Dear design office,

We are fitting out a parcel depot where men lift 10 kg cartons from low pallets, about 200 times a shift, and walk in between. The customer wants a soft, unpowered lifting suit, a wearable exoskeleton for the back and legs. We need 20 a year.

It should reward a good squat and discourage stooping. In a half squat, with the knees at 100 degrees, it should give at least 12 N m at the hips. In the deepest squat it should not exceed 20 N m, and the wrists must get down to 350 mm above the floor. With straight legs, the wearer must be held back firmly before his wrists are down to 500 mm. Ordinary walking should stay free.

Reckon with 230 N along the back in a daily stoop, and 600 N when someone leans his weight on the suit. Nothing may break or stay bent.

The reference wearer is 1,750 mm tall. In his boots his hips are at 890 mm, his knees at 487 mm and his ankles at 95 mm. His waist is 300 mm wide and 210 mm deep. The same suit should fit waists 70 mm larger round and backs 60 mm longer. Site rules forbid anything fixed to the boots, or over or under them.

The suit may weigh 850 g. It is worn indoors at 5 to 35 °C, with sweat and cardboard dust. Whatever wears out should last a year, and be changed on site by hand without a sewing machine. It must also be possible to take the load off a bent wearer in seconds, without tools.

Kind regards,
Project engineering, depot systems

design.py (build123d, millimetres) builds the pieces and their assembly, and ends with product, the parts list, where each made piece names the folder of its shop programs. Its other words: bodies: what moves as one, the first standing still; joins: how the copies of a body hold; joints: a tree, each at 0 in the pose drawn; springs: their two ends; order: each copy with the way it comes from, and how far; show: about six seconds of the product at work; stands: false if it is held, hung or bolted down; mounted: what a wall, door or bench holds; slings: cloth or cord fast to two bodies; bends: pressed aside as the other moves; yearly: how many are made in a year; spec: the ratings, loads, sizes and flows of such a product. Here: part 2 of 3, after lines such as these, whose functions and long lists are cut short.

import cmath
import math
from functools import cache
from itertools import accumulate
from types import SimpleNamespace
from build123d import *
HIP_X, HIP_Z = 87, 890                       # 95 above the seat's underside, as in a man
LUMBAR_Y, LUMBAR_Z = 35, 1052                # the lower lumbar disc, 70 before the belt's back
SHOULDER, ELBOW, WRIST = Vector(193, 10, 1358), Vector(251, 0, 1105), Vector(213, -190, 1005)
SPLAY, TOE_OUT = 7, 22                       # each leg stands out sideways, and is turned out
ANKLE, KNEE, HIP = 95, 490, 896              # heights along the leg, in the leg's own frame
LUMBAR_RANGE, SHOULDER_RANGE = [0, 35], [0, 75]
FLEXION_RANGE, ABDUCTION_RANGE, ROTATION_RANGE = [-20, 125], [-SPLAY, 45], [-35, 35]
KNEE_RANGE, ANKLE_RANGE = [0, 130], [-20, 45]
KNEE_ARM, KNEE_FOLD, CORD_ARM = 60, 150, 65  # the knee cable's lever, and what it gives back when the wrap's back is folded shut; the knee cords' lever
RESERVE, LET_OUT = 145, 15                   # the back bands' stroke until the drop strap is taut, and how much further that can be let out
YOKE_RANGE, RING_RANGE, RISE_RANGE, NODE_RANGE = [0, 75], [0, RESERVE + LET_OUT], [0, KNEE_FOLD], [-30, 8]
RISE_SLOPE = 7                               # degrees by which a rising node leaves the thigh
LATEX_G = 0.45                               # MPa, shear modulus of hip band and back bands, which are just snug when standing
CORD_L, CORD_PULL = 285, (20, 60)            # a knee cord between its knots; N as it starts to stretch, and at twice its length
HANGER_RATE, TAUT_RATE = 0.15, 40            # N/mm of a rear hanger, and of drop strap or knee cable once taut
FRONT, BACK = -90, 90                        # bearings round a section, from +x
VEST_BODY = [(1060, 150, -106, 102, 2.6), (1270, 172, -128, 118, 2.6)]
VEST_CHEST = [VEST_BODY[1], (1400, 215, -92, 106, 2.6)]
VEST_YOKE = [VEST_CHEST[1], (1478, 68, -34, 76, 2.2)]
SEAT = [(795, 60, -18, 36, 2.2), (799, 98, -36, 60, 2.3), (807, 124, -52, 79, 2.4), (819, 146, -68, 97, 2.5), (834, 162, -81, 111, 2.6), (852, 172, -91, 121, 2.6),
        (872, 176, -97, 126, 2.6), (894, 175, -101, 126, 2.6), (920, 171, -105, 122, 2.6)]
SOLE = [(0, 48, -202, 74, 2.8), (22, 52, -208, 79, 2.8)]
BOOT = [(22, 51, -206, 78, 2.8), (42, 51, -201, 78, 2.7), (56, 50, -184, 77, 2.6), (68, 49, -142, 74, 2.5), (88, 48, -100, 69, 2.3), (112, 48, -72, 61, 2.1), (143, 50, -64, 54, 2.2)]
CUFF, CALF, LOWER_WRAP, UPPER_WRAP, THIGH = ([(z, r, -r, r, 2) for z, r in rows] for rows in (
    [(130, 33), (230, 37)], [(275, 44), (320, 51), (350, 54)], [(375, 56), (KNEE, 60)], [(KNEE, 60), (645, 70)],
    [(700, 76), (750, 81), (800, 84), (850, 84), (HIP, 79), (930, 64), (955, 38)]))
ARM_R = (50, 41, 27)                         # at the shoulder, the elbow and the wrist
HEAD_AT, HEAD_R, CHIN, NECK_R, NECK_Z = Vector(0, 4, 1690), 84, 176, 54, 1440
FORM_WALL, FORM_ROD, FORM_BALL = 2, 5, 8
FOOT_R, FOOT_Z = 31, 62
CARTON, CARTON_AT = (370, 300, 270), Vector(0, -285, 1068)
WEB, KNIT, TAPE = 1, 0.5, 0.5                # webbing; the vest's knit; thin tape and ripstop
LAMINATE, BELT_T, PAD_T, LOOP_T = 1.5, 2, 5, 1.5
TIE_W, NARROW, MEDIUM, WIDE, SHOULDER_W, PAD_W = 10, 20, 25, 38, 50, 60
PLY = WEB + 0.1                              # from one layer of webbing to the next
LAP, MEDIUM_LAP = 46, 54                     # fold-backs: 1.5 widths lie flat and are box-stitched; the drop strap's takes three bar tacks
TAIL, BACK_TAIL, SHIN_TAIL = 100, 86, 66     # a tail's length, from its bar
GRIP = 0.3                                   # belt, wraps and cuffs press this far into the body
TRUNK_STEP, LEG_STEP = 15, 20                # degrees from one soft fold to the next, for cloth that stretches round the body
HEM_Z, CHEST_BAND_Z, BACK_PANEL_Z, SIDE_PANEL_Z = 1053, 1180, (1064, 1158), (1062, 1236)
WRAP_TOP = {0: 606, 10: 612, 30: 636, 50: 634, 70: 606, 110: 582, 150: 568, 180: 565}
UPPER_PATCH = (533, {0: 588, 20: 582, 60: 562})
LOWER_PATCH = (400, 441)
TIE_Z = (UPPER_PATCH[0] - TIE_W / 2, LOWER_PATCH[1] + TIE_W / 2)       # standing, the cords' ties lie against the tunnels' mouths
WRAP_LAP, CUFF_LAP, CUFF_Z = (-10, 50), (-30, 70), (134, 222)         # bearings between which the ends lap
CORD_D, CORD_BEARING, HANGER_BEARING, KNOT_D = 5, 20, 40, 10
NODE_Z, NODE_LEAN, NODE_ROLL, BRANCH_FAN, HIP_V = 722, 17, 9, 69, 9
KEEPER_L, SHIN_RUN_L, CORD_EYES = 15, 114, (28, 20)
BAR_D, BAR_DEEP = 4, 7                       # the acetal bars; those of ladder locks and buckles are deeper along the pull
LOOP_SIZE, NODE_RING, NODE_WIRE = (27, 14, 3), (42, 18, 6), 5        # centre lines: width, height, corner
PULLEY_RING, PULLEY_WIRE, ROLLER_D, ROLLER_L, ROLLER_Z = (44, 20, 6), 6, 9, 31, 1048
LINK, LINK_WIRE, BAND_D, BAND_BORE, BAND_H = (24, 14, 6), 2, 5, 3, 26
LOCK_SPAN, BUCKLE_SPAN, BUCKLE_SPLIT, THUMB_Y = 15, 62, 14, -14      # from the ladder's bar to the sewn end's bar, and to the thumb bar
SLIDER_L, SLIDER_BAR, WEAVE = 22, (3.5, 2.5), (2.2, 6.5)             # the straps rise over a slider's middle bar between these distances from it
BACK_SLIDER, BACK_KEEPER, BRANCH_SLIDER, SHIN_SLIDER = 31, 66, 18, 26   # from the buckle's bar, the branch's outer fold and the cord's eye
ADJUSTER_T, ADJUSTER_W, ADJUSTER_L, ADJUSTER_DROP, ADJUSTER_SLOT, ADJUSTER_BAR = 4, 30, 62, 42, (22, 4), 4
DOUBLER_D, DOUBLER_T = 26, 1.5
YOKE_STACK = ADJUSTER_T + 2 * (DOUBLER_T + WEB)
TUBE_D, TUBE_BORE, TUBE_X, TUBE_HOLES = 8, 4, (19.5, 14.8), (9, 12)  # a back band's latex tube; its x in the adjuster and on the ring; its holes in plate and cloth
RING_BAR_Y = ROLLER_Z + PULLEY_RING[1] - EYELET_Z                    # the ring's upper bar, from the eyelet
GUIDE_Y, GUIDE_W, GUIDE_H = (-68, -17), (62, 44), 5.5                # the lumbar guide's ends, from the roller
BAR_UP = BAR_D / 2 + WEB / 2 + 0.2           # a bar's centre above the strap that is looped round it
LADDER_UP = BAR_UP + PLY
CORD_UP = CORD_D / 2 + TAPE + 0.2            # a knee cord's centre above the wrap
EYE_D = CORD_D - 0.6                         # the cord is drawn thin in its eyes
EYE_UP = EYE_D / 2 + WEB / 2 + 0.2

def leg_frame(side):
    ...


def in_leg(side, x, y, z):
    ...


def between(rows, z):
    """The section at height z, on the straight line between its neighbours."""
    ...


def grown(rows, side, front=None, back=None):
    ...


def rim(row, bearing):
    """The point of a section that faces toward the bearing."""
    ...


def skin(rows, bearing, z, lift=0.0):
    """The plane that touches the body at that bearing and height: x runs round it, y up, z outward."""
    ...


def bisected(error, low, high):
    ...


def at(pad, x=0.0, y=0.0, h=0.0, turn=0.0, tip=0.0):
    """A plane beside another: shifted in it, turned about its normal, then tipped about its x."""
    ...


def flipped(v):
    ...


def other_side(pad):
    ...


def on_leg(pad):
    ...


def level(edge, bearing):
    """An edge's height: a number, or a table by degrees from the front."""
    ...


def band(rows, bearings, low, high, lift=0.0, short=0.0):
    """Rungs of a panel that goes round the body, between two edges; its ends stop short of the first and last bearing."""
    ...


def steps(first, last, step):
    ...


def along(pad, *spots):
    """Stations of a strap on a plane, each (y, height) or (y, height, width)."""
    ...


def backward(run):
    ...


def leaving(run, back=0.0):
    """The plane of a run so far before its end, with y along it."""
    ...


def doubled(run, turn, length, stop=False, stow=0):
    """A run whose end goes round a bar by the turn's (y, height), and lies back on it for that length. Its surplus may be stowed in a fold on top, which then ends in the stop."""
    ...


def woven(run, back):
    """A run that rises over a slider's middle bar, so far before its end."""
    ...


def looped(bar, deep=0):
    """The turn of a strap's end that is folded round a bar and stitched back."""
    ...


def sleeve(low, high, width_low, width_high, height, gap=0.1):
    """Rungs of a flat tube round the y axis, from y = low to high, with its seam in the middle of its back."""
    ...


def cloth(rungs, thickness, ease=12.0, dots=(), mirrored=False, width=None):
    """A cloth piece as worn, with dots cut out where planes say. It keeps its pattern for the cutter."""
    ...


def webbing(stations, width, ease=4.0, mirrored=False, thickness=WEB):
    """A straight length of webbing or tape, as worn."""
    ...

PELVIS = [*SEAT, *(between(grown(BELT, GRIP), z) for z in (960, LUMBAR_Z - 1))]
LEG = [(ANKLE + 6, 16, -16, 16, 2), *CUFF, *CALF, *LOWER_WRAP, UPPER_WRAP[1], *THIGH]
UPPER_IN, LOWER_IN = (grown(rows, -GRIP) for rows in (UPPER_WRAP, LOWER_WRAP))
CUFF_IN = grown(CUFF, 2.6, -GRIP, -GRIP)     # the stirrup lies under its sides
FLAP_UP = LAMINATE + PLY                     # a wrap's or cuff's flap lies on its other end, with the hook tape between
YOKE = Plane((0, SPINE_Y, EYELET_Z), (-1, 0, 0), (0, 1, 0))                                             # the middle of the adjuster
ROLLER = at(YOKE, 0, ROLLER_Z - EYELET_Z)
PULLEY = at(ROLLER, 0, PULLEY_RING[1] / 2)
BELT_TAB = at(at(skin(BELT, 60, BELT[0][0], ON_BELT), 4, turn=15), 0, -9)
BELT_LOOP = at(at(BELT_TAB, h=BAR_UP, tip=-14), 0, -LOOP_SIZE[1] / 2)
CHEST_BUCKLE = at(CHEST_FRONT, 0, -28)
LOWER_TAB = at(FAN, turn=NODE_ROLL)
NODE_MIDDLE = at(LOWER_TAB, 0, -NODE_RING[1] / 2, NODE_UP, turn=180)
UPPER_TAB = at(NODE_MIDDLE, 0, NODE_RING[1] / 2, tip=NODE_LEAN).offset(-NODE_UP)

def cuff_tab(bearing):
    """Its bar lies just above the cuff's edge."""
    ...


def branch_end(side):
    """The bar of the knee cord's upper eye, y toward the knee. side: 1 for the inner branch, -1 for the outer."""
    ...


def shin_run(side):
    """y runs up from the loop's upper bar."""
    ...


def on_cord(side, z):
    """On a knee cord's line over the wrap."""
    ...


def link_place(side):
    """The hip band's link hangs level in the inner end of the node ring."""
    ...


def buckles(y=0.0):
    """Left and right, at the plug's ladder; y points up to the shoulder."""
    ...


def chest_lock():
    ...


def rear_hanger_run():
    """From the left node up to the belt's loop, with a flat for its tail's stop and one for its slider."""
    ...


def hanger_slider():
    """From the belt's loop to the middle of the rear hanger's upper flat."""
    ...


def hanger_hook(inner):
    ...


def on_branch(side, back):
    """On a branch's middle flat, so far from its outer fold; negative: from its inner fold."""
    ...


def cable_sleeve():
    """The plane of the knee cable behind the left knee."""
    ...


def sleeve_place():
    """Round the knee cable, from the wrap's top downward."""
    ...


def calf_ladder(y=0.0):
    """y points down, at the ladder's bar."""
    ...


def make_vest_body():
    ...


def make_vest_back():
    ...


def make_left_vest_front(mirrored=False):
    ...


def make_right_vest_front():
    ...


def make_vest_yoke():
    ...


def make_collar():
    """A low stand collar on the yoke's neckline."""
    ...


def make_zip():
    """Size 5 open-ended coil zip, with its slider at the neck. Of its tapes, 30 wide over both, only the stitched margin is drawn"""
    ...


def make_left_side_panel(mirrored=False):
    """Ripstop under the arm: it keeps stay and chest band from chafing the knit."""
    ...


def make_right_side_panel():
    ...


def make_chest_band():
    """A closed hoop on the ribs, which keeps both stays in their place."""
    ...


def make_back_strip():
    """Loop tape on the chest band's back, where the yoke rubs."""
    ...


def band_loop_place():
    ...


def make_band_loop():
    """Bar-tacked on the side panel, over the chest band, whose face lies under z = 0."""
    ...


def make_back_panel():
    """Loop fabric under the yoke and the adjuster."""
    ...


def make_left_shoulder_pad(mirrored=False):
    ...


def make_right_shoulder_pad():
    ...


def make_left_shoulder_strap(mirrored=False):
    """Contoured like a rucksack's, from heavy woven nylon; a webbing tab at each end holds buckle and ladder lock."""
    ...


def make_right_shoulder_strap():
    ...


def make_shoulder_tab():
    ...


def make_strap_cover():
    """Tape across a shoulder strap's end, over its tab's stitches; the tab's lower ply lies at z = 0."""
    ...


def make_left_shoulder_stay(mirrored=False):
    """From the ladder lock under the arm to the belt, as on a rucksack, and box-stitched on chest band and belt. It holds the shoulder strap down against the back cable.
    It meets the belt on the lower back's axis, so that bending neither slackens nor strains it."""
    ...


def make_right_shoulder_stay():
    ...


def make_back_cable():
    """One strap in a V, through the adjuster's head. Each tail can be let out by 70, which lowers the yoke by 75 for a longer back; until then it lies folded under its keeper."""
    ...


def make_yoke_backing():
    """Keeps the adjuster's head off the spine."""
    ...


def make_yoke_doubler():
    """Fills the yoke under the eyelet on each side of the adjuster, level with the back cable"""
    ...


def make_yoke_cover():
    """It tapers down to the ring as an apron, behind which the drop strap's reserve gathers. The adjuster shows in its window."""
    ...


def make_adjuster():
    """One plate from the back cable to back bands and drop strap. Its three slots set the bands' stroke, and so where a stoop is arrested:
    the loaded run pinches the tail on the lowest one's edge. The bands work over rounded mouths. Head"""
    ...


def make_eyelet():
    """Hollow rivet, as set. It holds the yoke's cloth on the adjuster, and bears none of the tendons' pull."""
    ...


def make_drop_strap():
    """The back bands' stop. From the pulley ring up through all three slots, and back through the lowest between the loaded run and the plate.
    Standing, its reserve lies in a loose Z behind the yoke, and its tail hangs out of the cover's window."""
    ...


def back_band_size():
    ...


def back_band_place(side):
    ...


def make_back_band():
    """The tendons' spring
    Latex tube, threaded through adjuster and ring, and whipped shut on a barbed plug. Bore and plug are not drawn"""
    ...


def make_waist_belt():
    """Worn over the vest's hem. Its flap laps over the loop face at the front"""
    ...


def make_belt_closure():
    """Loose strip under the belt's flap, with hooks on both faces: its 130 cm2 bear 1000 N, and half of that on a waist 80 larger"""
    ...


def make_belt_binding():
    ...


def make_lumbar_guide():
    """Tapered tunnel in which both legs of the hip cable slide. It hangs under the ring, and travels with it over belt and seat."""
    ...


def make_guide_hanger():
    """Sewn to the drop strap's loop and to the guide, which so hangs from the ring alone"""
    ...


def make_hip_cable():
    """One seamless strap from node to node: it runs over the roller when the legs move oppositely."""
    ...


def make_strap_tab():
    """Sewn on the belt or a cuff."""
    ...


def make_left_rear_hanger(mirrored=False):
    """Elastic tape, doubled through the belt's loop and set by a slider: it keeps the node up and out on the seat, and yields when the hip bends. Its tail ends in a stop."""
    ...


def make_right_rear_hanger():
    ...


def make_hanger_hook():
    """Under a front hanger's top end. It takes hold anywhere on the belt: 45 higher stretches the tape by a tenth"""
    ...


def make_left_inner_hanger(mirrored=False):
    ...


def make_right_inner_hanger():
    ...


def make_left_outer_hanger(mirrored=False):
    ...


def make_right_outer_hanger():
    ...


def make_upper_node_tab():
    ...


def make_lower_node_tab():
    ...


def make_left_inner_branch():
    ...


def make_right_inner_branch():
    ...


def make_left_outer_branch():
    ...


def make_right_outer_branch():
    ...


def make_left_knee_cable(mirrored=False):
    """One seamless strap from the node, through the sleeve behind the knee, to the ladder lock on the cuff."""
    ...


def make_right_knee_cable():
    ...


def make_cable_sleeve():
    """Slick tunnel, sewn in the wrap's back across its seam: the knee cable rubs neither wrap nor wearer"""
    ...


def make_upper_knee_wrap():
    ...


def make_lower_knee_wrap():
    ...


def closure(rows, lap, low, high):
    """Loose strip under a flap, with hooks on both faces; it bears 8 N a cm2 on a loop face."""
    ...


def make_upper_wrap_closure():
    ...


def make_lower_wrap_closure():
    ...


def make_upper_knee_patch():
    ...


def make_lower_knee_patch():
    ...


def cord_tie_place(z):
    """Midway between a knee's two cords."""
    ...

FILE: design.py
def make_cord_tie():
    """Stitched tight round both knee cords at the rim of the kneecap's opening. As they stretch, it rides out on the knee with them, so that they can't part and slip off"""
    r = CORD_D / 2 + TAPE / 2
    x = on_cord(1, TIE_Z[0]).origin.X - 0.1
    half = [(x - 16, r - TAPE - 0.1), (x - r - 4, r - TAPE - 0.1), (x - r + 0.5, -r), (x + r, -r), (x + r, r)]
    line = half + [(-x, h) for x, h in half[::-1]]
    return webbing([(Vector(x, 0, h), Vector(0, 1, 0)) for x, h in line], TIE_W, thickness=TAPE)


def wire_ring(line, d):
    """Round wire along a closed line."""
    with BuildPart() as ring:
        with BuildSketch(Plane(line @ 0, z_dir=line % 0)):
            Circle(d / 2)
        sweep(path=line)
    return ring.part


def knee_cord(side):
    """Shock cord from the branch, over the kneecap, to the shin run. It goes through tunnels and ties as a plain length; then an eye is knotted at each end, and untied to change it."""
    top, foot = at(branch_end(-side), h=EYE_UP), at(shin_run(side), 0, SHIN_RUN_L, EYE_UP)
    eyes = list(zip((top, foot), CORD_EYES))
    start, end = (at(pad, 0, length).origin for pad, length in eyes)
    marks = [on_cord(side, z) for z in (level(UPPER_PATCH[1], FRONT + CORD_BEARING) + 1, TIE_Z[0] - TIE_W, TIE_Z[1] + TIE_W, LOWER_PATCH[0] - 1)]
    (a, b, c, d), upper, lower = (p.origin for p in marks), -marks[0].y_dir, -marks[2].y_dir
    bend = skin(UPPER_IN, FRONT + side * (CORD_BEARING + 16), 602, LAMINATE + WEB + CORD_UP + 1).origin
    with BuildPart() as cord:
        with BuildLine() as line:
            Spline(start, bend, a, tangents=(top.y_dir, upper))
            Line(a, b)
            Spline(b, c, tangents=(upper, lower))
            Line(c, d)
            Spline(d, end, tangents=(lower, -foot.y_dir))
        with BuildSketch(Plane(start, z_dir=top.y_dir)):
            Circle(CORD_D / 2)
        sweep(path=line.wire())
        for pad, length in eyes:
            with BuildSketch(mode=Mode.PRIVATE) as eye:
                Polygon((-17, 0), (17, 0), (3.5, length), (-3.5, length), align=None)
                fillet(eye.vertices(), 3)
            add(wire_ring(pad.location * eye.wire(), EYE_D))
            with Locations(at(pad, 0, length).location):
                Sphere(KNOT_D / 2)
    return cord.part


def make_knee_cord_a():
    return knee_cord(1)


def make_knee_cord_b():
    return knee_cord(-1)


def make_shin_run():
    """Sewn on the cuff's loop, and doubled through the knee cord's eye and a slider, which sets the cord for the wearer's leg."""
    run = backward(doubled(backward(along(Plane.XY, (0, 0), (SHIN_RUN_L, 0))), looped(BAR_D), LAP))
    return webbing(doubled(woven(run, SHIN_SLIDER), looped(EYE_D), SHIN_TAIL), NARROW, 3)


def make_ankle_cuff():
    """Its ends lap by 65, so that it also closes on an ankle 35 larger."""
    first, last = CUFF_LAP
    lift = lambda bearing: LAMINATE / 2 + FLAP_UP * min(max((bearing - first - 320) / 40, 0), 1)
    return cloth(band(CUFF_IN, steps(first, last + 360, LEG_STEP), *CUFF_Z, lift), LAMINATE, 40)


def make_cuff_closure():
    return closure(CUFF_IN, CUFF_LAP, *CUFF_Z)


def make_stirrup():
    """Under the foot, inside the boot: it takes the tendon's pull to the ground"""
    r, y = FOOT_R + WEB / 2 + 0.1, rim(CUFF[0], 0).Y
    sides = [(between(CUFF, z)[1] + WEB / 2 + 0.1, z) for z in (CUFF_Z[0] + WIDE + 6, ANKLE)]
    half = [*sides, (r, FOOT_Z - r * math.tan(math.radians(22.5))), (r * math.tan(math.radians(22.5)), FOOT_Z - r)]
    line = half + [(-x, z) for x, z in half[::-1]]
    return webbing([(Vector(x, y, z), Vector(0, 1, 0)) for x, z in line], NARROW, 12)


def keeper(width, stack):
    """Elastic band that grips a strap and its tail, and slides along them; the strap's middle lies at z = 0, the top ply's at stack."""
    rungs = sleeve(-KEEPER_L / 2, KEEPER_L / 2, width + 1.6, width + 1.6, stack + WEB + TAPE - GRIP)
    return cloth([tuple(p - Vector(0, 0, (WEB + TAPE - GRIP) / 2) for p in rung) for rung in rungs], TAPE)


def make_narrow_keeper():
    return keeper(NARROW, PLY)


def make_wide_keeper():
    return keeper(MEDIUM, 3 * PLY)


# ================================================================ bought hardware
def rounded_ring(size, d):
    with BuildSketch(mode=Mode.PRIVATE) as line:
        RectangleRounded(*size)
    return wire_ring(line.wire(), d)


def make_strap_loop():
    """For webbing 20 wide."""
    return rounded_ring(LOOP_SIZE, BAR_D)


def make_node_ring():
    return rounded_ring(NODE_RING, NODE_WIRE)


def make_band_link():
    """It opens to change the hip band. Its gate is not drawn"""
    return rounded_ring(LINK, LINK_WIRE)


def make_pulley_ring():
    """For webbing 38 wide: the drop strap with a back band at each side."""
    return rounded_ring(PULLEY_RING, PULLEY_WIRE)


def make_pulley_roller():
    """The hip cable runs over it when the legs move oppositely"""
    with BuildPart() as roller:
        Cylinder(ROLLER_D / 2, ROLLER_L, rotation=(0, 90, 0))
        Cylinder(PULLEY_WIRE / 2 + 0.1, ROLLER_L, rotation=(0, 90, 0), mode=Mode.SUBTRACT)
    return roller.part


def make_hip_band():
    """Endless loop of latex tube; two give four strands. The bore is not drawn"""
    reach = link_place(1).position.X - LINK[0] / 2 + LINK_WIRE / 2 + BAND_D / 2 + 1.2
    with BuildSketch(mode=Mode.PRIVATE) as line:
        Polygon((reach, 5.5), (0, BAND_H / 2 + 2), (-reach, 5.5), (-reach, -5.5), (0, -BAND_H / 2 - 2), (reach, -5.5), align=None)
        fillet(line.vertices().filter_by(lambda v: abs(v.X) > 1), 6)
        fillet(line.vertices().filter_by(lambda v: abs(v.X) < 1), 60)
    return wire_ring(Plane.XZ.location * line.wire(), BAND_D)


def webbing_bar(width, y, way, h):
    """A loaded bar, whose round nose is centred on y and whose depth lies toward way."""
    with BuildPart() as bar:
        with BuildSketch(Plane.YZ):
            with Locations((y + way * (BAR_DEEP - BAR_D) / 2, h)):
                SlotOverall(BAR_DEEP, BAR_D)
        extrude(amount=width / 2 + 2, both=True)
    return bar.part


def ladder_frame(width, top):
    """Side rails up to y = top, the ladder's bar at y = 0 and the thumb bar; the loaded webbing's middle lies at z = 0."""
    with BuildPart() as frame:
        with BuildSketch(Plane.YZ.offset(width / 2 + 0.5)):
            with Locations(((top + THUMB_Y - 3) / 2, LADDER_UP - 0.4)):
                SlotOverall(top - THUMB_Y + 3, BAR_D + 3.5)
        extrude(amount=3)
        mirror(about=Plane.YZ)
        add(webbing_bar(width, 0, -1, LADDER_UP))
        with BuildSketch(Plane.XY.offset(LADDER_UP - BAR_D / 2)):
            with Locations((0, THUMB_Y)):
                RectangleRounded(width + 4, 11, 4)
        extrude(amount=BAR_D)
    return frame.part


def ladder_lock(width):
    with BuildPart() as lock:
        add(ladder_frame(width, LOCK_SPAN + BAR_DEEP))
        add(webbing_bar(width, LOCK_SPAN, 1, BAR_UP))
        with Locations((0, LOCK_SPAN / 2, BAR_UP)):
            Cylinder(1.5, width + 4, rotation=(0, 90, 0))
    return lock.part


def slider(width):
    """Three-bar slide on a strap and its tail; the strap's middle lies at z = 0. Both plies pass under the outer bars and over the middle one."""
    long, high = SLIDER_BAR
    under, over = -WEB / 2, PLY + WEB / 2
    with BuildPart() as slide:
        with BuildSketch(Plane.YZ.offset(width / 2 + 0.5)):
            with Locations((0, (under + over + high) / 2)):
                RectangleRounded(SLIDER_L + 1, over + high - under + 0.5, 1.5)
        extrude(amount=2.5)
        mirror(about=Plane.YZ)
        with BuildSketch(Plane.YZ):
            with Locations((0, under + high / 2), *((way * (SLIDER_L - long) / 2, over + high / 2) for way in (1, -1))):
                RectangleRounded(long, high, 1)
        extrude(amount=width / 2 + 2, both=True)
    return slide.part


def make_narrow_slider():
    return slider(NARROW)


def make_wide_slider():
    return slider(MEDIUM)


def make_calf_lock():
    """For webbing 20 wide."""
    return ladder_lock(NARROW)


def make_chest_lock():
    """For webbing 25 wide."""
    return ladder_lock(MEDIUM)


def make_buckle_plug():
    """Side-release buckle for webbing 25 wide: the ladder, two sprung prongs and a guide."""
    with BuildPart() as plug:
        add(ladder_frame(MEDIUM, BUCKLE_SPLIT - 1))
        with BuildSketch(Plane.XY.offset(0.2)):
            with Locations((0, BUCKLE_SPLIT - 3)):
                Rectangle(MEDIUM + 6, 6)
            with Locations((0, BUCKLE_SPLIT + 12)):
                Rectangle(5, 26)
            Polygon(*((x, BUCKLE_SPLIT + y) for x, y in ((11, -1), (14, -1), (14, 12.2), (17.5, 12.2), (17, 22), (13, 30), (11, 30))), align=None)
            mirror(about=Plane.YZ)
        extrude(amount=5.4)
    return plug.part


def make_buckle_socket():
    with BuildPart() as socket:
        with BuildSketch(Plane.XY.offset(-1.6)):
            with Locations((0, BUCKLE_SPLIT + 0.1)):
                Rectangle(MEDIUM + 9, BUCKLE_SPAN - BUCKLE_SPLIT + BAR_DEEP - 1, align=(Align.CENTER, Align.MIN))
        extrude(amount=9)
        fillet(socket.edges().filter_by(Axis.Y), 2.5)
        with Locations((0, BUCKLE_SPLIT + 16, 2.9)):
            Box(MEDIUM + 3.4, 34, 5.8, mode=Mode.SUBTRACT)
        with BuildSketch(Plane.XY.offset(-2)):
            with Locations((17, BUCKLE_SPLIT + 21), (-17, BUCKLE_SPLIT + 21)):
                RectangleRounded(10, 18, 2.5)
            with Locations((0, BUCKLE_SPAN)):
                Rectangle(MEDIUM + 1, 14)
        extrude(amount=10, mode=Mode.SUBTRACT)
        add(webbing_bar(MEDIUM, BUCKLE_SPAN, 1, BAR_UP))
    return socket.part


# ================================================================ the wearer: a jointed dress form of hollow foam, and the load
def lofted(rows):
    def section(z, a, y0, y1, n):
        turns = [math.radians(BACK + 15 * k) for k in range(24)]
        reach = [(abs(math.cos(t)) ** n + abs(math.sin(t)) ** n) ** (-1 / n) for t in turns]
        points = [Vector(a * r * math.cos(t), (y0 + y1) / 2 + (y1 - y0) / 2 * r * math.sin(t), z) for t, r in zip(turns, reach)]
        return Wire([Edge.make_spline(points, periodic=True, parameters=list(range(25)))])
    return Solid.make_loft([section(*row) for row in rows], ruled=True)


def room(rows, floor=-1):
    """The sections inside a shell, open at the top."""
    rows = grown(rows, -FORM_WALL)
    return [(rows[0][0] + floor, *rows[0][1:]), *rows[1:-1], (rows[-1][0] + 1, *rows[-1][1:])]


def rod(a, b, r=FORM_ROD):
    a, b = Vector(a), Vector(b)
    return Solid.make_cylinder(r, (b - a).length, Plane(a, z_dir=b - a))


def strut(row):
    z, _, y0, y1, _ = row
    return rod((0, y0 + FORM_WALL / 2, z), (0, y1 - FORM_WALL / 2, z), FORM_ROD - 2)


def ball(centre, r=FORM_BALL):
    return Pos(centre) * Solid.make_sphere(r)


def turned_leg(low, high, wall=FORM_WALL):
    """The leg between two heights; solid if it has no wall."""
    rows = [between(LEG, low), *(r for r in LEG if low + 1 < r[0] < high - 1), between(LEG, high)]
    inside = [(r[1] - wall, r[0]) for r in rows] if wall else [(0, low), (0, high)]
    with BuildPart() as leg:
        with BuildSketch(Plane.XZ):
            Polygon(*((r[1], r[0]) for r in rows), *inside[::-1], align=None)
        revolve(axis=Axis.Z)
    return leg.part


def form_thigh(side):
    with BuildPart() as thigh:
        add(turned_leg(KNEE + 0.2, LEG[-1][0]))
        add(leg_frame(side).inverse() * rod((0, 0, HIP_Z), (side * HIP_X, 0, HIP_Z), 12), mode=Mode.SUBTRACT)
        add([rod((0, 0, KNEE + FORM_BALL + 0.1), (0, 0, HIP - FORM_BALL - 6.1)), strut(between(LEG, 630))])
    return thigh.part


def make_left_thigh():
    return form_thigh(1)


def make_right_thigh():
    return form_thigh(-1)


def make_shank():
    r = LOWER_WRAP[1][1] - FORM_WALL - 0.2
    with BuildPart() as shank:
        add(ball((0, 0, KNEE), r))
        add(ball((0, 0, KNEE), r - FORM_WALL), mode=Mode.SUBTRACT)
        with Locations((0, 40, KNEE + 40)):
            Box(16, 100, 160, mode=Mode.SUBTRACT)
        add([turned_leg(LEG[0][0], KNEE), rod((0, 0, ANKLE + FORM_BALL + 0.1), (0, 0, KNEE)), ball((0, 0, KNEE)), strut(between(LEG, 385))])
    return shank.part


def hip_cup(r):
    """One of two saucers under the hip's ball, between which the hip's three motions are shared."""
    with BuildPart() as cup:
        Sphere(r + 2.9)
        Sphere(r, mode=Mode.SUBTRACT)
        split(bisect_by=Plane.XY.offset(-FORM_ROD - 1), keep=Keep.BOTTOM)
    return cup.part


def make_hip_cup():
    return hip_cup(FORM_BALL + 0.1)


def make_hip_cage():
    return hip_cup(FORM_BALL + 3.1)


def make_pelvis():
    with BuildPart() as pelvis:
        add(lofted(PELVIS))
        add(lofted(room(PELVIS, FORM_WALL)), mode=Mode.SUBTRACT)
        add([leg_frame(side) * turned_leg(NODE_Z, LEG[-1][0], 0) for side in (1, -1)], mode=Mode.SUBTRACT)
        add([rod((-HIP_X, 0, HIP_Z), (HIP_X, 0, HIP_Z)), strut(between(PELVIS, 950)), rod((-40, LUMBAR_Y, LUMBAR_Z), (40, LUMBAR_Y, LUMBAR_Z))])
        add([rod((0, 0, HIP_Z), (0, 0, 1015), FORM_ROD - 1), *(rod((0, 0, 1010), (s * 36, LUMBAR_Y, LUMBAR_Z), FORM_ROD - 2) for s in (1, -1))])
        add([ball((HIP_X, 0, HIP_Z)), ball((-HIP_X, 0, HIP_Z))])
    return pelvis.part


def arm(less=0.0):
    """The left arm from the shoulder to the wrist."""
    taper = lambda a, b, r0, r1: Solid.make_cone(r0 - less, r1 - less, (b - a).length, Plane(a, z_dir=b - a))
    shoulder, elbow, wrist = ARM_R
    return ball(SHOULDER, shoulder - less).fuse(taper(SHOULDER, ELBOW, shoulder - 1, elbow - 1), ball(ELBOW, elbow - less), taper(ELBOW, WRIST, elbow - 1, wrist))


def make_trunk():
    snug = GRIP / 2 - KNIT / 2
    ribs = [between(grown(VEST_BODY, by), CHEST_BAND_Z + z) for z, by in ((-14, -3), (-7, snug), (7, snug), (14, -3))]       # the vest is snug under the chest band
    rows = [between(grown(VEST_BODY, -8), LUMBAR_Z + 1), *ribs, grown(VEST_BODY, -2)[1],
            grown(VEST_CHEST, -28, -2, -2)[1], between(grown(VEST_YOKE, -5, -2, -2), NECK_Z)]
    with BuildPart() as trunk:
        add(lofted(rows))
        add(lofted(room(rows, -1)[:-1] + [(NECK_Z - FORM_WALL, *room(rows)[-1][1:])]), mode=Mode.SUBTRACT)
        bush = (-25, LUMBAR_Y, LUMBAR_Z), (25, LUMBAR_Y, LUMBAR_Z)
        add(rod(*bush, FORM_BALL + 1) - rod(*bush, FORM_ROD + 0.05))
        add([rod((0, LUMBAR_Y, LUMBAR_Z + FORM_ROD + 1.5), (0, SHOULDER.Y, SHOULDER.Z - FORM_ROD - 0.2)), strut(between(rows, 1255))])
        add([arm(), arm().mirror(Plane.YZ)], mode=Mode.SUBTRACT)
    return trunk.part


def make_head():
    with BuildPart() as head:
        with BuildSketch(Plane.YZ):
            with BuildLine():
                crown = CenterArc((0, 0), HEAD_R, 90, -90)
                cheek = JernArc(crown @ 1, crown % 1, 2.6 * HEAD_R, -38)
                TangentArc(cheek @ 1, (0, 22 - CHIN), tangent=cheek % 1)
                Line((0, 22 - CHIN), (0, HEAD_R))
            make_face()
        egg = revolve(axis=Axis.Z, mode=Mode.PRIVATE)
        add(Pos(HEAD_AT) * Rot(-16, 0, 0) * egg)
        add(rod((0, 14, NECK_Z), (0, 14, HEAD_AT.Z - HEAD_R / 2), NECK_R))
    return head.part


def make_arms():
    with BuildPart() as arms:
        add(arm())
        add(arm(FORM_WALL), mode=Mode.SUBTRACT)
        mirror(about=Plane.YZ)
        reach = Vector(ARM_R[0] - FORM_WALL / 2, 0, 0)
        add(rod(flipped(SHOULDER + reach), SHOULDER + reach))
    return arms.part


def make_left_hand():
    """Flat on the carton's side, with the fingers under it."""
    side, bottom = CARTON[0] / 2, CARTON_AT.Z - CARTON[2] / 2
    with BuildPart() as hand:
        with BuildSketch(Plane.YZ.offset(side)) as palm:
            Polygon(*((WRIST.Y + y, bottom + z) for y, z in ((10, 92), (-50, 100), (-112, 92), (-112, 72), (-70, 68), (-135, 8), (-135, -16), (-60, -16), (16, 48))), align=None)
            fillet(palm.vertices(), 9)
        extrude(amount=24)
        fillet(hand.faces().sort_by(Axis.X)[-1].edges(), 8)
        with BuildSketch(Plane.XY.offset(bottom)):
            with Locations((side - 14, WRIST.Y - 96)):
                RectangleRounded(50, 60, 9)
        extrude(amount=-15)
        add(rod(WRIST, WRIST + (ELBOW - WRIST).normalized() * 40, ARM_R[2] + 2), mode=Mode.SUBTRACT)
        add(Pos(WRIST) * Plane((0, 0, 0), z_dir=WRIST - ELBOW).location * Solid.make_cone(ARM_R[2], 8, 30))
        add(Pos(CARTON_AT) * Solid.make_box(*CARTON, Plane(Vector(CARTON) / -2)), mode=Mode.SUBTRACT)
    return hand.part


def make_right_hand():
    with BuildPart() as hand:
        add(make_left_hand().mirror(Plane.YZ))
    return hand.part


def foot_place(side):
    ankle = in_leg(side, 0, 0, ANKLE)
    return Pos(ankle.X, ankle.Y, 0) * Rot(0, 0, side * TOE_OUT)


def form_foot(side):
    """A boot with the foot in it."""
    own = foot_place(side).inverse() * leg_frame(side)
    arch = (own * Pos(0, 0, FOOT_Z)).position
    with BuildPart() as foot:
        add(lofted(BOOT))
        add(lofted(room(BOOT)), mode=Mode.SUBTRACT)
        add(own * (rod((0, -45, FOOT_Z), (0, 35, FOOT_Z), FOOT_R) - rod((0, -42, FOOT_Z), (0, 32, FOOT_Z), FOOT_R - FORM_WALL)))
        add([own * ball((0, 0, ANKLE)), rod(arch + Vector(0, 33, 0), Vector(0, between(BOOT, arch.Z)[3] - FORM_WALL / 2, arch.Z), FORM_ROD - 2)])
    return foot.part


def make_left_foot():
    return form_foot(1)


def make_right_foot():
    return form_foot(-1)


def make_sole():
    with BuildPart() as sole:
        add(lofted(SOLE))
    return sole.part


def make_carton():
    with BuildPart() as carton:
        Box(*CARTON)
        Box(*(v - 2 * FORM_WALL for v in CARTON), mode=Mode.SUBTRACT)
    return carton.part


def both_sides(pad):
    return [pad.location, other_side(pad).location]


def both_legs(*pads):
    return [leg_frame(side) * pad.location for side in (1, -1) for pad in pads or [Plane.XY]]


def both_nodes(*pads):
    return [both_sides(on_leg(pad))[k] for k in (0, 1) for pad in pads]


def copies(piece, places):
    return [place * piece for place in places]


if __name__ == "__main__":
    FRONT_TABS = [cuff_tab(FRONT + s * CORD_BEARING) for s in (1, -1)]
    BAND_AT = link_place(1).position
    SHOULDER_ENDS = [*(at(b, turn=180).location for b in buckles(BUCKLE_SPAN)), *both_sides(at(chest_lock(), 0, LOCK_SPAN, turn=180))]
    assembly = Compound(children=[
        Location() * make_vest_body(),  # Vest body-1
        Location() * make_vest_back(),  # Vest back-1
        Location() * make_left_vest_front(),  # Left vest front-1
        Location() * make_right_vest_front(),  # Right vest front-1
        Location() * make_vest_yoke(),  # Vest yoke-1
        Location() * make_collar(),  # Collar-1
        Location() * make_zip(),  # Zip-1
        Location() * make_left_side_panel(),  # Left side panel-1
        Location() * make_right_side_panel(),  # Right side panel-1
        Location() * make_chest_band(),  # Chest band-1
        Location() * make_back_strip(),  # Back strip-1
        *copies(make_band_loop(), both_sides(band_loop_place())),  # Band loop
        Location() * make_back_panel(),  # Back panel-1
        Location() * make_left_shoulder_pad(),  # Left shoulder pad-1
        Location() * make_right_shoulder_pad(),  # Right shoulder pad-1
        Location() * make_left_shoulder_strap(),  # Left shoulder strap-1
        Location() * make_right_shoulder_strap(),  # Right shoulder strap-1
        *copies(make_shoulder_tab(), SHOULDER_ENDS),  # Shoulder tab
        *copies(make_strap_cover(), SHOULDER_ENDS),  # Strap cover

        Location() * make_left_shoulder_stay(),  # Left shoulder stay-1
        Location() * make_right_shoulder_stay(),  # Right shoulder stay-1
        *copies(make_chest_lock(), both_sides(chest_lock())),  # Chest lock
        *copies(make_buckle_socket(), [b.location for b in (*buckles(), CHEST_BUCKLE)]),  # Buckle socket
        *copies(make_buckle_plug(), [b.location for b in (*buckles(), CHEST_BUCKLE)]),  # Buckle plug
        Location() * make_back_cable(),  # Back cable-1
        *copies(make_wide_slider(), [b.location for b in buckles(-BACK_SLIDER)]),  # Wide slider
        *copies(make_wide_keeper(), [b.location for b in buckles(-BACK_KEEPER)]),  # Wide keeper
        at(YOKE, h=-YOKE_STACK / 2).location * make_yoke_backing(),  # Yoke backing-1
        *copies(make_yoke_doubler(), [at(YOKE, h=h).location for h in (-ADJUSTER_T / 2 - DOUBLER_T, ADJUSTER_T / 2)]),  # Yoke doubler
        at(YOKE, h=YOKE_STACK / 2 - WEB).location * make_yoke_cover(),  # Yoke cover-1
        at(YOKE, h=-ADJUSTER_T / 2).location * make_adjuster(),  # Adjuster-1
        at(YOKE, h=-YOKE_STACK / 2).location * make_eyelet(),  # Eyelet-1
        Location() * make_drop_strap(),  # Drop strap-1
        PULLEY.location * make_pulley_ring(),  # Pulley ring-1
        ROLLER.location * make_pulley_roller(),  # Pulley roller-1
        *copies(make_back_band(), [back_band_place(-1), back_band_place(1)]),  # Back band
        Location() * make_guide_hanger(),  # Guide hanger-1
        at(ROLLER, h=-GUIDE_H / 2).location * make_lumbar_guide(),  # Lumbar guide-1
        Location() * make_hip_cable(),  # Hip cable-1
        Location() * make_waist_belt(),  # Waist belt-1
        Location() * make_belt_closure(),  # Belt closure-1
        Location() * make_belt_binding(),  # Belt binding-1
        *copies(make_hanger_hook(), [both_sides(hanger_hook(inner))[k] for k in (0, 1) for inner in (True, False)]),  # Hanger hook
        *copies(make_strap_tab(), [*both_sides(at(BELT_TAB, turn=180)), *both_legs(*FRONT_TABS, cuff_tab(BACK))]),  # Strap tab
        *copies(make_strap_loop(), [*both_sides(BELT_LOOP), *both_legs(*(at(t, 0, LOOP_SIZE[1] / 2, BAR_UP) for t in FRONT_TABS))]),  # Strap loop
        Location() * make_left_rear_hanger(),  # Left rear hanger-1
        Location() * make_right_rear_hanger(),  # Right rear hanger-1
        Location() * make_left_inner_hanger(),  # Left inner hanger-1
        Location() * make_right_inner_hanger(),  # Right inner hanger-1
        Location() * make_left_outer_hanger(),  # Left outer hanger-1
        Location() * make_right_outer_hanger(),  # Right outer hanger-1
        *copies(make_node_ring(), both_nodes(NODE_MIDDLE)),  # Node ring
        *copies(make_upper_node_tab(), both_nodes(UPPER_TAB)),  # Upper node tab
        *copies(make_lower_node_tab(), both_nodes(LOWER_TAB)),  # Lower node tab
        *copies(make_band_link(), [link_place(1), link_place(-1)]),  # Band link
        *copies(make_hip_band(), [Pos(0, BAND_AT.Y + s * (BAND_D / 2 + 0.05), BAND_AT.Z + s * 3) for s in (1, -1)]),  # Hip band
        leg_frame(1) * make_left_inner_branch(),  # Left inner branch-1
        leg_frame(-1) * make_right_inner_branch(),  # Right inner branch-1
        leg_frame(1) * make_left_outer_branch(),  # Left outer branch-1
        leg_frame(-1) * make_right_outer_branch(),  # Right outer branch-1
        *copies(make_narrow_keeper(), both_nodes(on_branch(1, -20), on_branch(-1, -20), calf_ladder(-56))),  # Narrow keeper
        *copies(make_narrow_slider(), [*both_sides(leaving(rear_hanger_run(), hanger_slider())), *both_nodes(on_branch(1, BRANCH_SLIDER), on_branch(-1, BRANCH_SLIDER)), *both_legs(*(at(shin_run(s), 0, SHIN_RUN_L - SHIN_SLIDER) for s in (1, -1)))]),  # Narrow slider
        leg_frame(1) * make_left_knee_cable(),  # Left knee cable-1
        leg_frame(-1) * make_right_knee_cable(),  # Right knee cable-1
        *copies(make_cable_sleeve(), both_nodes(sleeve_place())),  # Cable sleeve
        *copies(make_calf_lock(), both_nodes(calf_ladder())),  # Calf lock
        *copies(make_upper_knee_wrap(), both_legs()),  # Upper knee wrap
        *copies(make_lower_knee_wrap(), both_legs()),  # Lower knee wrap
        *copies(make_upper_wrap_closure(), both_legs()),  # Upper wrap closure
        *copies(make_lower_wrap_closure(), both_legs()),  # Lower wrap closure
        *copies(make_upper_knee_patch(), both_legs()),  # Upper knee patch
        *copies(make_lower_knee_patch(), both_legs()),  # Lower knee patch
        *copies(make_cord_tie(), both_legs(*map(cord_tie_place, TIE_Z))),  # Cord tie
        *copies(make_knee_cord_a(), both_legs()),  # Knee cord A
        *copies(make_knee_cord_b(), both_legs()),  # Knee cord B
        *copies(make_shin_run(), both_legs(shin_run(1), shin_run(-1))),  # Shin run
        *copies(make_ankle_cuff(), both_legs()),  # Ankle cuff
        *copies(make_cuff_closure(), both_legs()),  # Cuff closure
        *copies(make_stirrup(), both_legs()),  # Stirrup
        Location() * make_pelvis(),  # Pelvis-1
        Location() * make_trunk(),  # Trunk-1
        Location() * make_head(),  # Head-1
        Location() * make_arms(),  # Arms-1
        Location() * make_left_hand(),  # Left hand-1
        Location() * make_right_hand(),  # Right hand-1
        *copies(make_hip_cup(), [Pos(s * HIP_X, 0, HIP_Z) for s in (1, -1)]),  # Hip cup
        *copies(make_hip_cage(), [Pos(s * HIP_X, 0, HIP_Z) for s in (1, -1)]),  # Hip cage
        leg_frame(1) * make_left_thigh(),  # Left thigh-1
        leg_frame(-1) * make_right_thigh(),  # Right thigh-1
        *copies(make_shank(), both_legs()),  # Shank
        foot_place(1) * make_left_foot(),  # Left foot-1
        foot_place(-1) * make_right_foot(),  # Right foot-1
        *copies(make_sole(), [foot_place(1), foot_place(-1)]),  # Sole
        Pos(CARTON_AT) * make_carton(),  # Carton-1
    ])


# ================================================================ motion
HIP_BAND = math.pi * (BAND_D ** 2 - BAND_BORE ** 2), 70                # four strands each: their area in all, and their length from bight to bight
BACK_BANDS = math.pi * (TUBE_D ** 2 - TUBE_BORE ** 2), sum(back_band_size()[:2]) - 5


def turned(v, axis, angle):
    return v.rotate(Axis((0, 0, 0), axis), angle)


def node_guide():
    """In the leg's frame: the plane at the top of the wrap's back, about whose normal a node swings, and the way in which it rises."""
    return skin(LEG, BACK, WRAP_TOP[180], 1), turned(Vector(0, 0, 1), (1, 0, 0), -RISE_SLOPE)


def over_seat(start, end):
    """Length of a taut strap from the lower back round the seat to a node; seen from the side, it touches only the corners that stand out."""
    x = (start.X + 3 * end.X) / 4
    cut = [(z, (y0 + y1) / 2, (y1 - y0) / 2 * (1 - min(x / a, 1) ** n) ** (1 / n)) for z, a, y0, y1, n in grown(SEAT, WEB) if a > x]
    outline = [*(complex(y + half, z) for z, y, half in cut[::-1]), *(complex(y - half, z) for z, y, half in cut[:4])]
    line = [complex(start.Y, start.Z)]
    for p in (*(p for p in outline if p.real > end.Y), complex(end.Y, end.Z)):
        while len(line) > 1 and ((p - line[-1]) / (line[-1] - line[-2])).imag >= 0:
            line.pop()
        line.append(p)
    return math.hypot(sum(abs(b - a) for a, b in zip(line, line[1:])), end.X - start.X)


def latex(area, length, stretch):
    """N and N mm of rubber strands with that area in all."""
    ratio = 1 + max(stretch, 0) / length
    return LATEX_G * area * (ratio - ratio ** -2), LATEX_G * area * length * (ratio ** 2 / 2 + 1 / ratio - 1.5)


def sprung(start, rate, stretch):
    """N and N mm of a cord, tape or strap, which can only pull."""
    return (start + rate * stretch, (start + rate * stretch / 2) * stretch) if stretch > 0 else (0, 0)


def settled(flexion, abduction, rotation, knee, back):
    """Where ring and nodes come to rest, and what the springs then pull. No strap changes its length, and the yoke stays where it is set.
    Hip and back take up length. It comes from the back bands, until the drop strap is taut; from the nodes' rise against the knee cords, as far as the bent knee
    frees the knee cable; and from their spread against the hip band, which straightens the kink that spread knees put into each tendon. Friction is left out"""
    hip = in_leg(1, 0, 0, HIP)
    thigh = Pos(hip) * Rot(-flexion, 0, 0) * Rot(0, -abduction, 0) * Location((0, 0, 0), hip - in_leg(1, 0, 0, KNEE), rotation) * Pos(-hip) * leg_frame(1)
    (root, way), disc, mouth = node_guide(), Vector(0, LUMBAR_Y, LUMBAR_Z), cable_sleeve().origin
    home, (top, foot) = NODE_MIDDLE.origin, (at(YOKE, 0, y).origin for y in (0, RING_BAR_Y))
    standing, bent = on_leg(NODE_MIDDLE).origin, disc + turned(top - disc, (1, 0, 0), back)
    freed = min(2 * KNEE_ARM * math.tan(math.radians(knee / 2)), KNEE_FOLD)
    tunnels = [(math.radians(b), level(UPPER_PATCH[1], b)) for b in (FRONT + CORD_BEARING, FRONT + 360 - CORD_BEARING)]
    round_thigh = lambda p, bearing, z: math.hypot(UPPER_WRAP[1][1] * (math.atan2(p.Y, p.X) - bearing), p.Z - z)

    def state(rise, swing):
        own = root.origin + turned(home - root.origin, root.z_dir, swing) + way * rise
        node = (thigh * Pos(own)).position
        ring, hanger = (over_seat(start, node) - over_seat(start, standing) for start in (ROLLER.origin, BELT_LOOP.origin))
        stroke = (bent - foot + Vector(0, 0, ring)).length - (top - foot).length
        cords = [CORD_ARM * math.radians(knee) + round_thigh(own, *t) - round_thigh(home, *t) for t in tunnels]
        pulls = {"back bands": [latex(*BACK_BANDS, stroke)], "drop strap": [sprung(0, TAUT_RATE, stroke - RESERVE)], "hip band": [latex(*HIP_BAND, 2 * (node.X - standing.X))],
                 "knee cords": 2 * [sprung(CORD_PULL[0], (CORD_PULL[1] - CORD_PULL[0]) / CORD_L, c) for c in cords], "rear hangers": 2 * [sprung(0, HANGER_RATE, hanger)],
                 "knee cables": 2 * [sprung(0, TAUT_RATE, (own - mouth).length - (home - mouth).length - freed)]}
        return SimpleNamespace(rise=rise, swing=swing, ring=ring, stroke=stroke, node=node, cords=cords, pulls=pulls, energy=sum(e for each in pulls.values() for _, e in each))

    best, size = state(freed / 2, 0), 8
    while size > 0.05:
        tried = min((state(max(best.rise + 3 * size * a, 0), best.swing + size * b) for a, b in ((1, 0), (-1, 0), (0, 1), (0, -1))), key=lambda s: s.energy)
        best, size = (tried, size) if tried.energy < best.energy - 0.1 else (best, size / 2)
    return best


def stance(knee, tilt):
    """A leg's joints with its sole on the floor: the knee bent and spread over the toes, the pelvis tilted."""
    ankle_at, knee_at, hip_at = (in_leg(1, 0, 0, z) for z in (ANKLE, KNEE, HIP))
    across, up = in_leg(1, 1, 0, KNEE) - knee_at, (hip_at - knee_at).normalized()
    ankle = bisected(lambda a: (ankle_at + turned(knee_at - ankle_at, across, a) + turned(hip_at - knee_at, across, a - knee)).X - HIP_X, -5, 60) if knee else 0
    thigh = lambda v: turned(turned(v, across, ankle - knee), (1, 0, 0), -tilt)
    abduction = math.degrees(math.asin(-thigh(up).X)) - SPLAY
    flexion = math.degrees(math.atan2(thigh(up).Y, thigh(up).Z))
    left = turned(turned(thigh(across), (1, 0, 0), flexion), (0, 1, 0), abduction)
    return flexion, abduction, math.degrees(math.atan2(across.cross(left).dot(up), across.dot(left))), knee, ankle


def squat(knee, tilt, back, reach=0.0):
    """All joints' values for a lift with both legs alike; the carton stays level, or is reached further out."""
    leg = stance(knee, tilt)
    rest = settled(*leg[:-1], back)
    values = zip(("hip flexion", "hip abduction", "hip rotation", "knee", "ankle", "node.slide", "node.turn"), (*leg, rest.rise, rest.swing))
    return {"lower back": back, "shoulders": tilt + back + reach, "ring travel": round(max(rest.ring, 0), 1), **{f"{side} {name}": round(v, 2) + 0.0 for name, v in values for side in SIDES}}


def step(flexion, knee):
    """The left leg alone: the ring sinks by half of what it takes up, and the other half runs over the roller."""
    rest = settled(flexion, 0, 0, knee, 0)
    half = round(max(rest.ring, 0) / 2, 1)
    return {"left hip flexion": flexion, "left knee": knee, "left node.slide": round(rest.rise, 1), "ring travel": half, "ring pulley": round(math.degrees(2 * half / (ROLLER_D + WEB)))}


def hinge(name, on, moves, point, axis, limits, **more):
    return {"name": name, "type": "hinge", "on": on, "moves": moves, "at": list(point), "axis": list(axis), "range": limits,
            "holds_by": [BODIES[on][0], BODIES[moves][0]], **more}


def floating(name, on, moves, point, axis, limits, **more):
    """Yoke, ring and nodes have no guide: taut straps lead them along the body."""
    return {"name": name, "type": "slide", "on": on, "moves": moves, "at": list(point), "axis": list(axis), "range": limits, "holds_by": "load", **more}


def leg_joints(side):
    """The right boot stands still: its leg's chain runs up to the pelvis, the left one's down from it."""
    s, _ = SIDES[side]
    hip, across = in_leg(s, 0, 0, HIP), in_leg(s, 1, 0, KNEE) - in_leg(s, 0, 0, KNEE)
    chain = ["pelvis", *(f"{side} {link}" for link in ("hip cup", "hip cage", "thigh", "shank", "foot"))]
    axes = [("hip flexion", hip, Vector(-1, 0, 0), FLEXION_RANGE), ("hip abduction", hip, Vector(0, -s, 0), ABDUCTION_RANGE),
            ("hip rotation", hip, (hip - in_leg(s, 0, 0, KNEE)).normalized() * s, ROTATION_RANGE),
            ("knee", in_leg(s, 0, 0, KNEE), across, KNEE_RANGE), ("ankle", in_leg(s, 0, 0, ANKLE), -across, ANKLE_RANGE)]
    joints = [hinge(f"{side} {name}", *(upper, lower)[::s], point, axis * s, limits) for (name, point, axis, limits), upper, lower in zip(axes, chain, chain[1:])][::s]
    for joint in joints:
        if "flexion" in joint["name"]:
            joint["after"] = {"shoulders": SHOULDER_RANGE[1]}       # the arms lift the carton clear of the thigh
    # A node rises along the thigh as the knee bends, and swings on the knee cable as the hip band draws it in; both only under a bent and spread hip.
    root, way = node_guide()
    root, rise = Plane(leg_frame(s) * root.location), in_leg(s, *way) - in_leg(s, 0, 0, 0)
    node = floating(f"{side} node", f"{side} thigh", f"{side} node", root.origin, rise, {"slide": RISE_RANGE, "turn": NODE_RANGE}, type="turn-slide", about=list(root.z_dir * s),
                    after={"shoulders": SHOULDER_RANGE[1], f"{side} hip flexion": 100, f"{side} hip abduction": 25})
    return [*joints, node]


# ================================================================ pieces, joins and order
SIDES = {"left": (1, 1), "right": (-1, 2)}       # sign of x; number of its copies


def named(piece, *numbers):
    return [f"{piece}-{n}" for n in numbers or [1]]


def firsts(*pieces):
    return [f"{piece}-1" for piece in pieces]


def made(piece, material, finish, **more):
    return {piece: {"folder": piece.lower().replace(" ", "_"), "material": material, "finish": finish, **more}}


def paired(*pieces):
    return [f"{side} {piece}" for piece in pieces for side in ("Left", "Right")]


VEST = ["Vest body", "Vest back", *paired("vest front"), "Vest yoke", "Collar"]
PANELS = ["Back panel", "Waist belt", "Upper knee wrap", "Lower knee wrap", "Ankle cuff", *paired("inner hanger", "outer hanger")]
CLOSURES = ["Belt closure", "Hanger hook", "Upper wrap closure", "Lower wrap closure", "Cuff closure"]
WOVEN = [*paired("side panel", "shoulder strap"), "Back strip", "Yoke backing", "Yoke doubler", "Yoke cover", "Lumbar guide", "Belt binding", "Upper node tab", "Lower node tab", "Upper knee patch", "Lower knee patch", "Cable sleeve"]
WEBBING = ["Chest band", "Band loop", "Shoulder tab", "Strap cover", *paired("shoulder stay"), "Back cable", "Drop strap", "Guide hanger", "Hip cable", "Strap tab",
           *paired("rear hanger", "inner branch", "outer branch", "knee cable"), "Cord tie", "Shin run", "Stirrup"]
FORM = {"bought": "poseable dress form with torque hinges, man of 1750 mm (the wearer)", "material": "foam", "prop": True}
ACETAL = {"material": "acetal (POM)", "finish": "#202022 plastic"}
STAINLESS = {"material": "stainless steel 304", "finish": "stainless steel"}
LATEX = {"material": "rubber NR", "finish": "black rubber"}

PIECES = {}
for names, finish in ((VEST, "#272124 fabric"), (PANELS + CLOSURES, "#101010 fabric"), (WOVEN + WEBBING, "#1d1d1f fabric"), (["Narrow keeper", "Wide keeper"], "#9aa0b4 fabric")):
    for name in names:
        PIECES |= made(name, "fabric", finish, flexible=True)
for name in paired("shoulder pad"):
    PIECES |= made(name, "foam", "#161616 fabric")       # foam with a knit face, as sold
PIECES |= made("Adjuster", "aluminium 7075-T6", "#1678c2 anodised aluminium") | {
    "Eyelet": {"bought": "eyelet 9 with a wide flange", **STAINLESS, "set": True},
    "Zip": {"bought": "open-ended coil zip, size 5, 380 long", "material": "fabric", "finish": "#d9d9d6 fabric", "flexible": True, "grams": 9},
    "Buckle socket": {"bought": "side-release buckle 25, 1200 N", **ACETAL}, "Buckle plug": {"bought": "side-release buckle 25, 1200 N", **ACETAL},
    "Chest lock": {"bought": "ladder lock 25, 900 N", **ACETAL}, "Calf lock": {"bought": "ladder lock 20, 900 N", **ACETAL}, "Strap loop": {"bought": "strap loop 20", **ACETAL},
    "Wide slider": {"bought": "three-bar slide 25", **ACETAL}, "Narrow slider": {"bought": "three-bar slide 20", **ACETAL},
    "Pulley ring": {"bought": "welded roller loop 38, wire 6, corners 3 inside", **STAINLESS, "finish": "blackened steel"}, "Pulley roller": {"bought": "welded roller loop 38, wire 6, corners 3 inside", **STAINLESS},
    "Node ring": {"bought": "welded oval ring 30, wire 5", "material": "stainless steel 304", "finish": "blackened steel"},
    "Band link": {"bought": "snap link 26 x 16, wire 2", **STAINLESS, "material": "stainless spring steel 301"},
    "Hip band": {"bought": "endless loop of latex tube 5 x 3", **LATEX},
    "Back band": {"bought": "latex tube 8 x 4, cut to length, with a barbed plug", **LATEX, "grams": 9},
    **{f"Knee cord {c}": {"bought": "braided shock cord 5, 125% stretch, cut to length", **LATEX} for c in "AB"},
    **{name: {**FORM, "finish": "#f2f1f3 fabric"} for name in ("Pelvis", "Trunk", "Arms", "Hip cup", "Hip cage", *paired("thigh"), "Shank")},
    **{name: {**FORM, "finish": "#dcb49a paint"} for name in ("Head", *paired("hand"))},
    **{name: {**FORM, "finish": "#87703f paint"} for name in paired("foot")}, "Sole": {**FORM, "finish": "#35302b paint"},
    # The load is 10 kg, which the wearer's arms carry; the carton is drawn empty
    "Carton": {"bought": "carton (the load)", "material": "card", "finish": "#c9a173 paint", "prop": True}}

BODIES = {
    "right foot": [], "pelvis": firsts("Pelvis", "Waist belt", "Belt closure", "Belt binding"),
    "trunk": [*firsts("Trunk", "Head", *VEST, "Zip", "Chest band", "Back strip", "Back panel", "Back cable"), "Buckle socket-3", "Buckle plug-3"],
    "yoke": [*firsts("Adjuster", "Eyelet", "Yoke backing", "Yoke cover"), *named("Yoke doubler", 1, 2), *named("Back band", 1, 2)],
    "ring": firsts("Pulley ring", "Drop strap", "Guide hanger", "Lumbar guide", "Hip cable"),
    "arms": firsts("Arms", "Left hand", "Right hand", "Carton"), "roller": ["Pulley roller-1"]}
# Panels are butted and flatlock-stitched, as are the closing seams of keepers, sleeves and guide. Straps that are set in a lock or slider hold by friction.
# The shoulders' buckles and locks are sewn in: each one's tab is folded round its bar and box-stitched on the strap.
# Hook tape on a loop face is entered like a seam, though it peels off by hand.
JOINS = [[*firsts(a, b), "sew"] for a, b in (
    ("Vest body", "Vest back"), ("Vest back", "Vest yoke"), ("Vest yoke", "Collar"), ("Vest body", "Zip"), ("Vest yoke", "Zip"),
    ("Vest body", "Back panel"), ("Vest body", "Waist belt"), ("Waist belt", "Belt closure"), ("Waist belt", "Belt binding"), ("Back cable", "Yoke backing"), ("Back cable", "Yoke cover"),
    ("Chest band", "Back strip"), ("Guide hanger", "Drop strap"), ("Guide hanger", "Lumbar guide"))]
JOINS += [["Yoke backing-1", "Yoke doubler-1", "sew"], ["Yoke cover-1", "Yoke doubler-2", "sew"], *(["Eyelet-1", layer, "stake"] for layer in firsts("Adjuster", "Yoke backing")),
          ["Waist belt-1", "Pelvis-1", "clamp"], ["Vest body-1", "Trunk-1", "clamp"],
          ["Carton-1", "Left hand-1", "rests"], ["Carton-1", "Right hand-1", "rests"],
          ["Drop strap-1", "Pulley ring-1", "tie"], ["Chest band-1", "Buckle socket-3", "tie"]]
SLINGS = [["Vest body-1", "trunk", "pelvis"], ["Back cable-1", "trunk", "yoke"], ["Drop strap-1", "yoke", "ring"]]
BENDS = []
for side, (sign, k) in SIDES.items():
    own = lambda piece: f"{side.capitalize()} {piece}-1"
    nth = lambda piece, count=1, first=0: [f"{piece}-{first + (k - 1) * count + i + 1}" for i in range(count)]
    tabs, loops, keepers, runs, hooks, ties = nth("Strap tab", 3, 2), nth("Strap loop", 2, 2), nth("Narrow keeper", 3), nth("Shin run", 2), nth("Hanger hook", 2), nth("Cord tie", 2)
    branch_sliders, shin_sliders = nth("Narrow slider", 2, 2), nth("Narrow slider", 2, 6)
    branches, cords = [own("inner branch"), own("outer branch")], [f"Knee cord {c}-{k}" for c in "AB"]
    wrap, below, cuff, liner, upper, lower = (f"{n}-{k}" for n in ("Upper knee wrap", "Lower knee wrap", "Ankle cuff", "Cable sleeve", "Upper node tab", "Lower node tab"))
    patches, closures = [f"Upper knee patch-{k}", f"Lower knee patch-{k}"], [f"{n}-{k}" for n in ("Upper wrap closure", "Lower wrap closure", "Cuff closure")]
    hangers, cable, thigh, shank = [own("inner hanger"), own("outer hanger")], own("knee cable"), own("thigh"), f"Shank-{k}"
    (back_tab, front_tab), covers = named("Shoulder tab", k, k + 2), named("Strap cover", k, k + 2)
    BODIES["trunk"] += [*map(own, ("side panel", "shoulder pad", "shoulder strap", "shoulder stay")), back_tab, front_tab, *covers,
                        *(f"{n}-{k}" for n in ("Band loop", "Chest lock", "Buckle socket", "Buckle plug", "Wide slider", "Wide keeper"))]
    BODIES["pelvis"] += [f"Strap tab-{k}", f"Strap loop-{k}", own("rear hanger"), f"Narrow slider-{k}", *hooks]
    BODIES |= {
        f"{side} hip cup": nth("Hip cup"), f"{side} hip cage": nth("Hip cage"),
        f"{side} thigh": [thigh, wrap, closures[0], patches[0], liner, *cords, *ties, *hangers, *branches, *branch_sliders, *keepers[:2]],
        f"{side} node": [*nth("Node ring"), upper, lower, *nth("Band link"), *nth("Hip band")],
        f"{side} shank": [shank, below, *closures[1:], patches[1], *runs, *shin_sliders, *loops, *tabs, cuff, cable, keepers[2], *nth("Calf lock")],
        f"{side} foot": [own("foot"), *nth("Sole"), *nth("Stirrup")]}
    JOINS += [[a, b, "sew"] for a, b in (
        *((own("vest front"), other) for other in firsts("Vest body", "Vest yoke", "Zip")), (own("shoulder pad"), "Vest yoke-1"),
        *((own("shoulder strap"), other) for other in (own("shoulder pad"), back_tab, front_tab, *covers)),
        *((own("side panel"), other) for other in (*firsts("Vest body", "Chest band"), f"Band loop-{k}")), *((own("shoulder stay"), other) for other in firsts("Chest band", "Waist belt")),
        (back_tab, f"Buckle socket-{k}"), (front_tab, f"Chest lock-{k}"), (f"Strap tab-{k}", "Waist belt-1"), (own("rear hanger"), upper), ("Hip cable-1", upper),
        *zip(hangers, hooks), *((hook, "Waist belt-1") for hook in hooks), *((h, wrap) for h in hangers),
        *((strap_, lower) for strap_ in (*branches, cable)), *zip(closures, (wrap, below, cuff)),
        *zip(patches, (wrap, below)), (wrap, below), (liner, wrap), (liner, below), *((t, cuff) for t in (*tabs, *nth("Stirrup"))))]
    JOINS += [[wrap, thigh, "clamp"], [below, shank, "clamp"], [cuff, shank, "clamp"]]
    JOINS += [[loop, strap_, "clamp"] for loop, strap_ in zip((*keepers, f"Wide keeper-{k}"), (*branches, cable, "Back cable-1"))]
    JOINS += [[f"Band link-{k}", f"Node ring-{k}", "linked"]]
    JOINS += [[end, bar, "tie"] for end, bar in (
        (upper, f"Node ring-{k}"), (lower, f"Node ring-{k}"), *zip(runs, loops), *zip(runs, cords), *zip(branches[::-sign], cords), *((t, c) for t in ties for c in cords),
        *zip(tabs, (*loops, f"Calf lock-{k}")), (f"Strap tab-{k}", f"Strap loop-{k}"),
        (own("rear hanger"), f"Strap loop-{k}"))]
    BENDS += [[closures[1], thigh], [closures[0], shank], [cable, thigh]]       # wrap and cable fold in the hollow of the knee
    SLINGS += [[own("shoulder stay"), "trunk", "pelvis"], ["Hip cable-1", "ring", f"{side} node"], [own("rear hanger"), "pelvis", f"{side} node"],
               *([h, "pelvis", f"{side} thigh"] for h in hangers), *([b, f"{side} node", f"{side} thigh"] for b in branches), [cable, f"{side} node", f"{side} shank"],
               *([c, f"{side} thigh", f"{side} shank"] for c in (wrap, below, liner, *cords)), [f"Stirrup-{k}", f"{side} shank", f"{side} foot"]]
COPIES = [copy for body in BODIES.values() for copy in body]


def every(*pieces):
    return sorted(c for c in COPIES if c.rpartition("-")[0] in pieces)


def laid(how, *pieces):
    return [{"put": [copy], "in_place": how} for piece in pieces for copy in every(piece)]


def placed(way, *copies_):
    return {"put": list(copies_), "from": way, "travel": 60}


# Vest and leg harness are sewn, threaded and riveted on the bench. They part at the two back buckles, the belt's loops and the hangers' hooks; wraps and cuffs open.
BEHIND, BEFORE = [0, 1, 0], [0, -1, 0]
ORDER = [
    {"put": every(*(name for name, piece in PIECES.items() if piece.get("bought") == FORM["bought"]))},
    *laid("threaded", "Stirrup"), *laid("wound", "Ankle cuff", "Cuff closure", "Cable sleeve", "Lower knee wrap", "Upper knee wrap", "Lower wrap closure", "Upper wrap closure", "Upper knee patch", "Lower knee patch"),
    *laid("wound", *VEST, "Zip", "Back panel", *paired("side panel"), "Waist belt", "Belt closure", "Belt binding", *paired("shoulder pad", "shoulder strap")),
    *(placed(way, f"Buckle socket-{k}", f"Buckle plug-{k}") for k, way in ((1, BEHIND), (2, BEHIND), (3, BEFORE))), placed(BEFORE, *every("Chest lock")), placed(BEHIND, *every("Wide slider")),
    *laid("threaded", "Chest band", "Back strip", "Band loop", "Shoulder tab", "Strap cover", *paired("shoulder stay"), "Yoke backing"), *laid("threaded", "Yoke doubler")[:1], placed(BEHIND, "Adjuster-1"),
    *laid("threaded", "Yoke doubler")[1:], *laid("threaded", "Back cable", "Yoke cover", "Wide keeper"), placed(BEHIND, "Eyelet-1"),
    placed(BEHIND, "Pulley ring-1", "Pulley roller-1"), *laid("threaded", "Drop strap", "Back band", "Guide hanger", "Lumbar guide"),
    placed(BEHIND, *named("Strap loop", 1, 2), *named("Narrow slider", *range(1, 7)), *every("Calf lock", "Node ring")),
    placed(BEFORE, *named("Strap loop", 3, 4, 5, 6), *named("Narrow slider", *range(7, 11))),
    *laid("threaded", "Strap tab", "Upper node tab", "Lower node tab", "Hip cable", *paired("rear hanger", "knee cable"), "Hanger hook", *paired("inner hanger", "outer hanger")),
    *laid("threaded", "Knee cord A", "Knee cord B", "Cord tie", *paired("inner branch", "outer branch"), "Shin run", "Narrow keeper"), *laid("opened", "Band link"), *laid("threaded", "Hip band"),
    placed(BEFORE, "Carton-1")]

BAND_END = link_place(1).position - Vector(LINK[0] / 2, 0, 0)
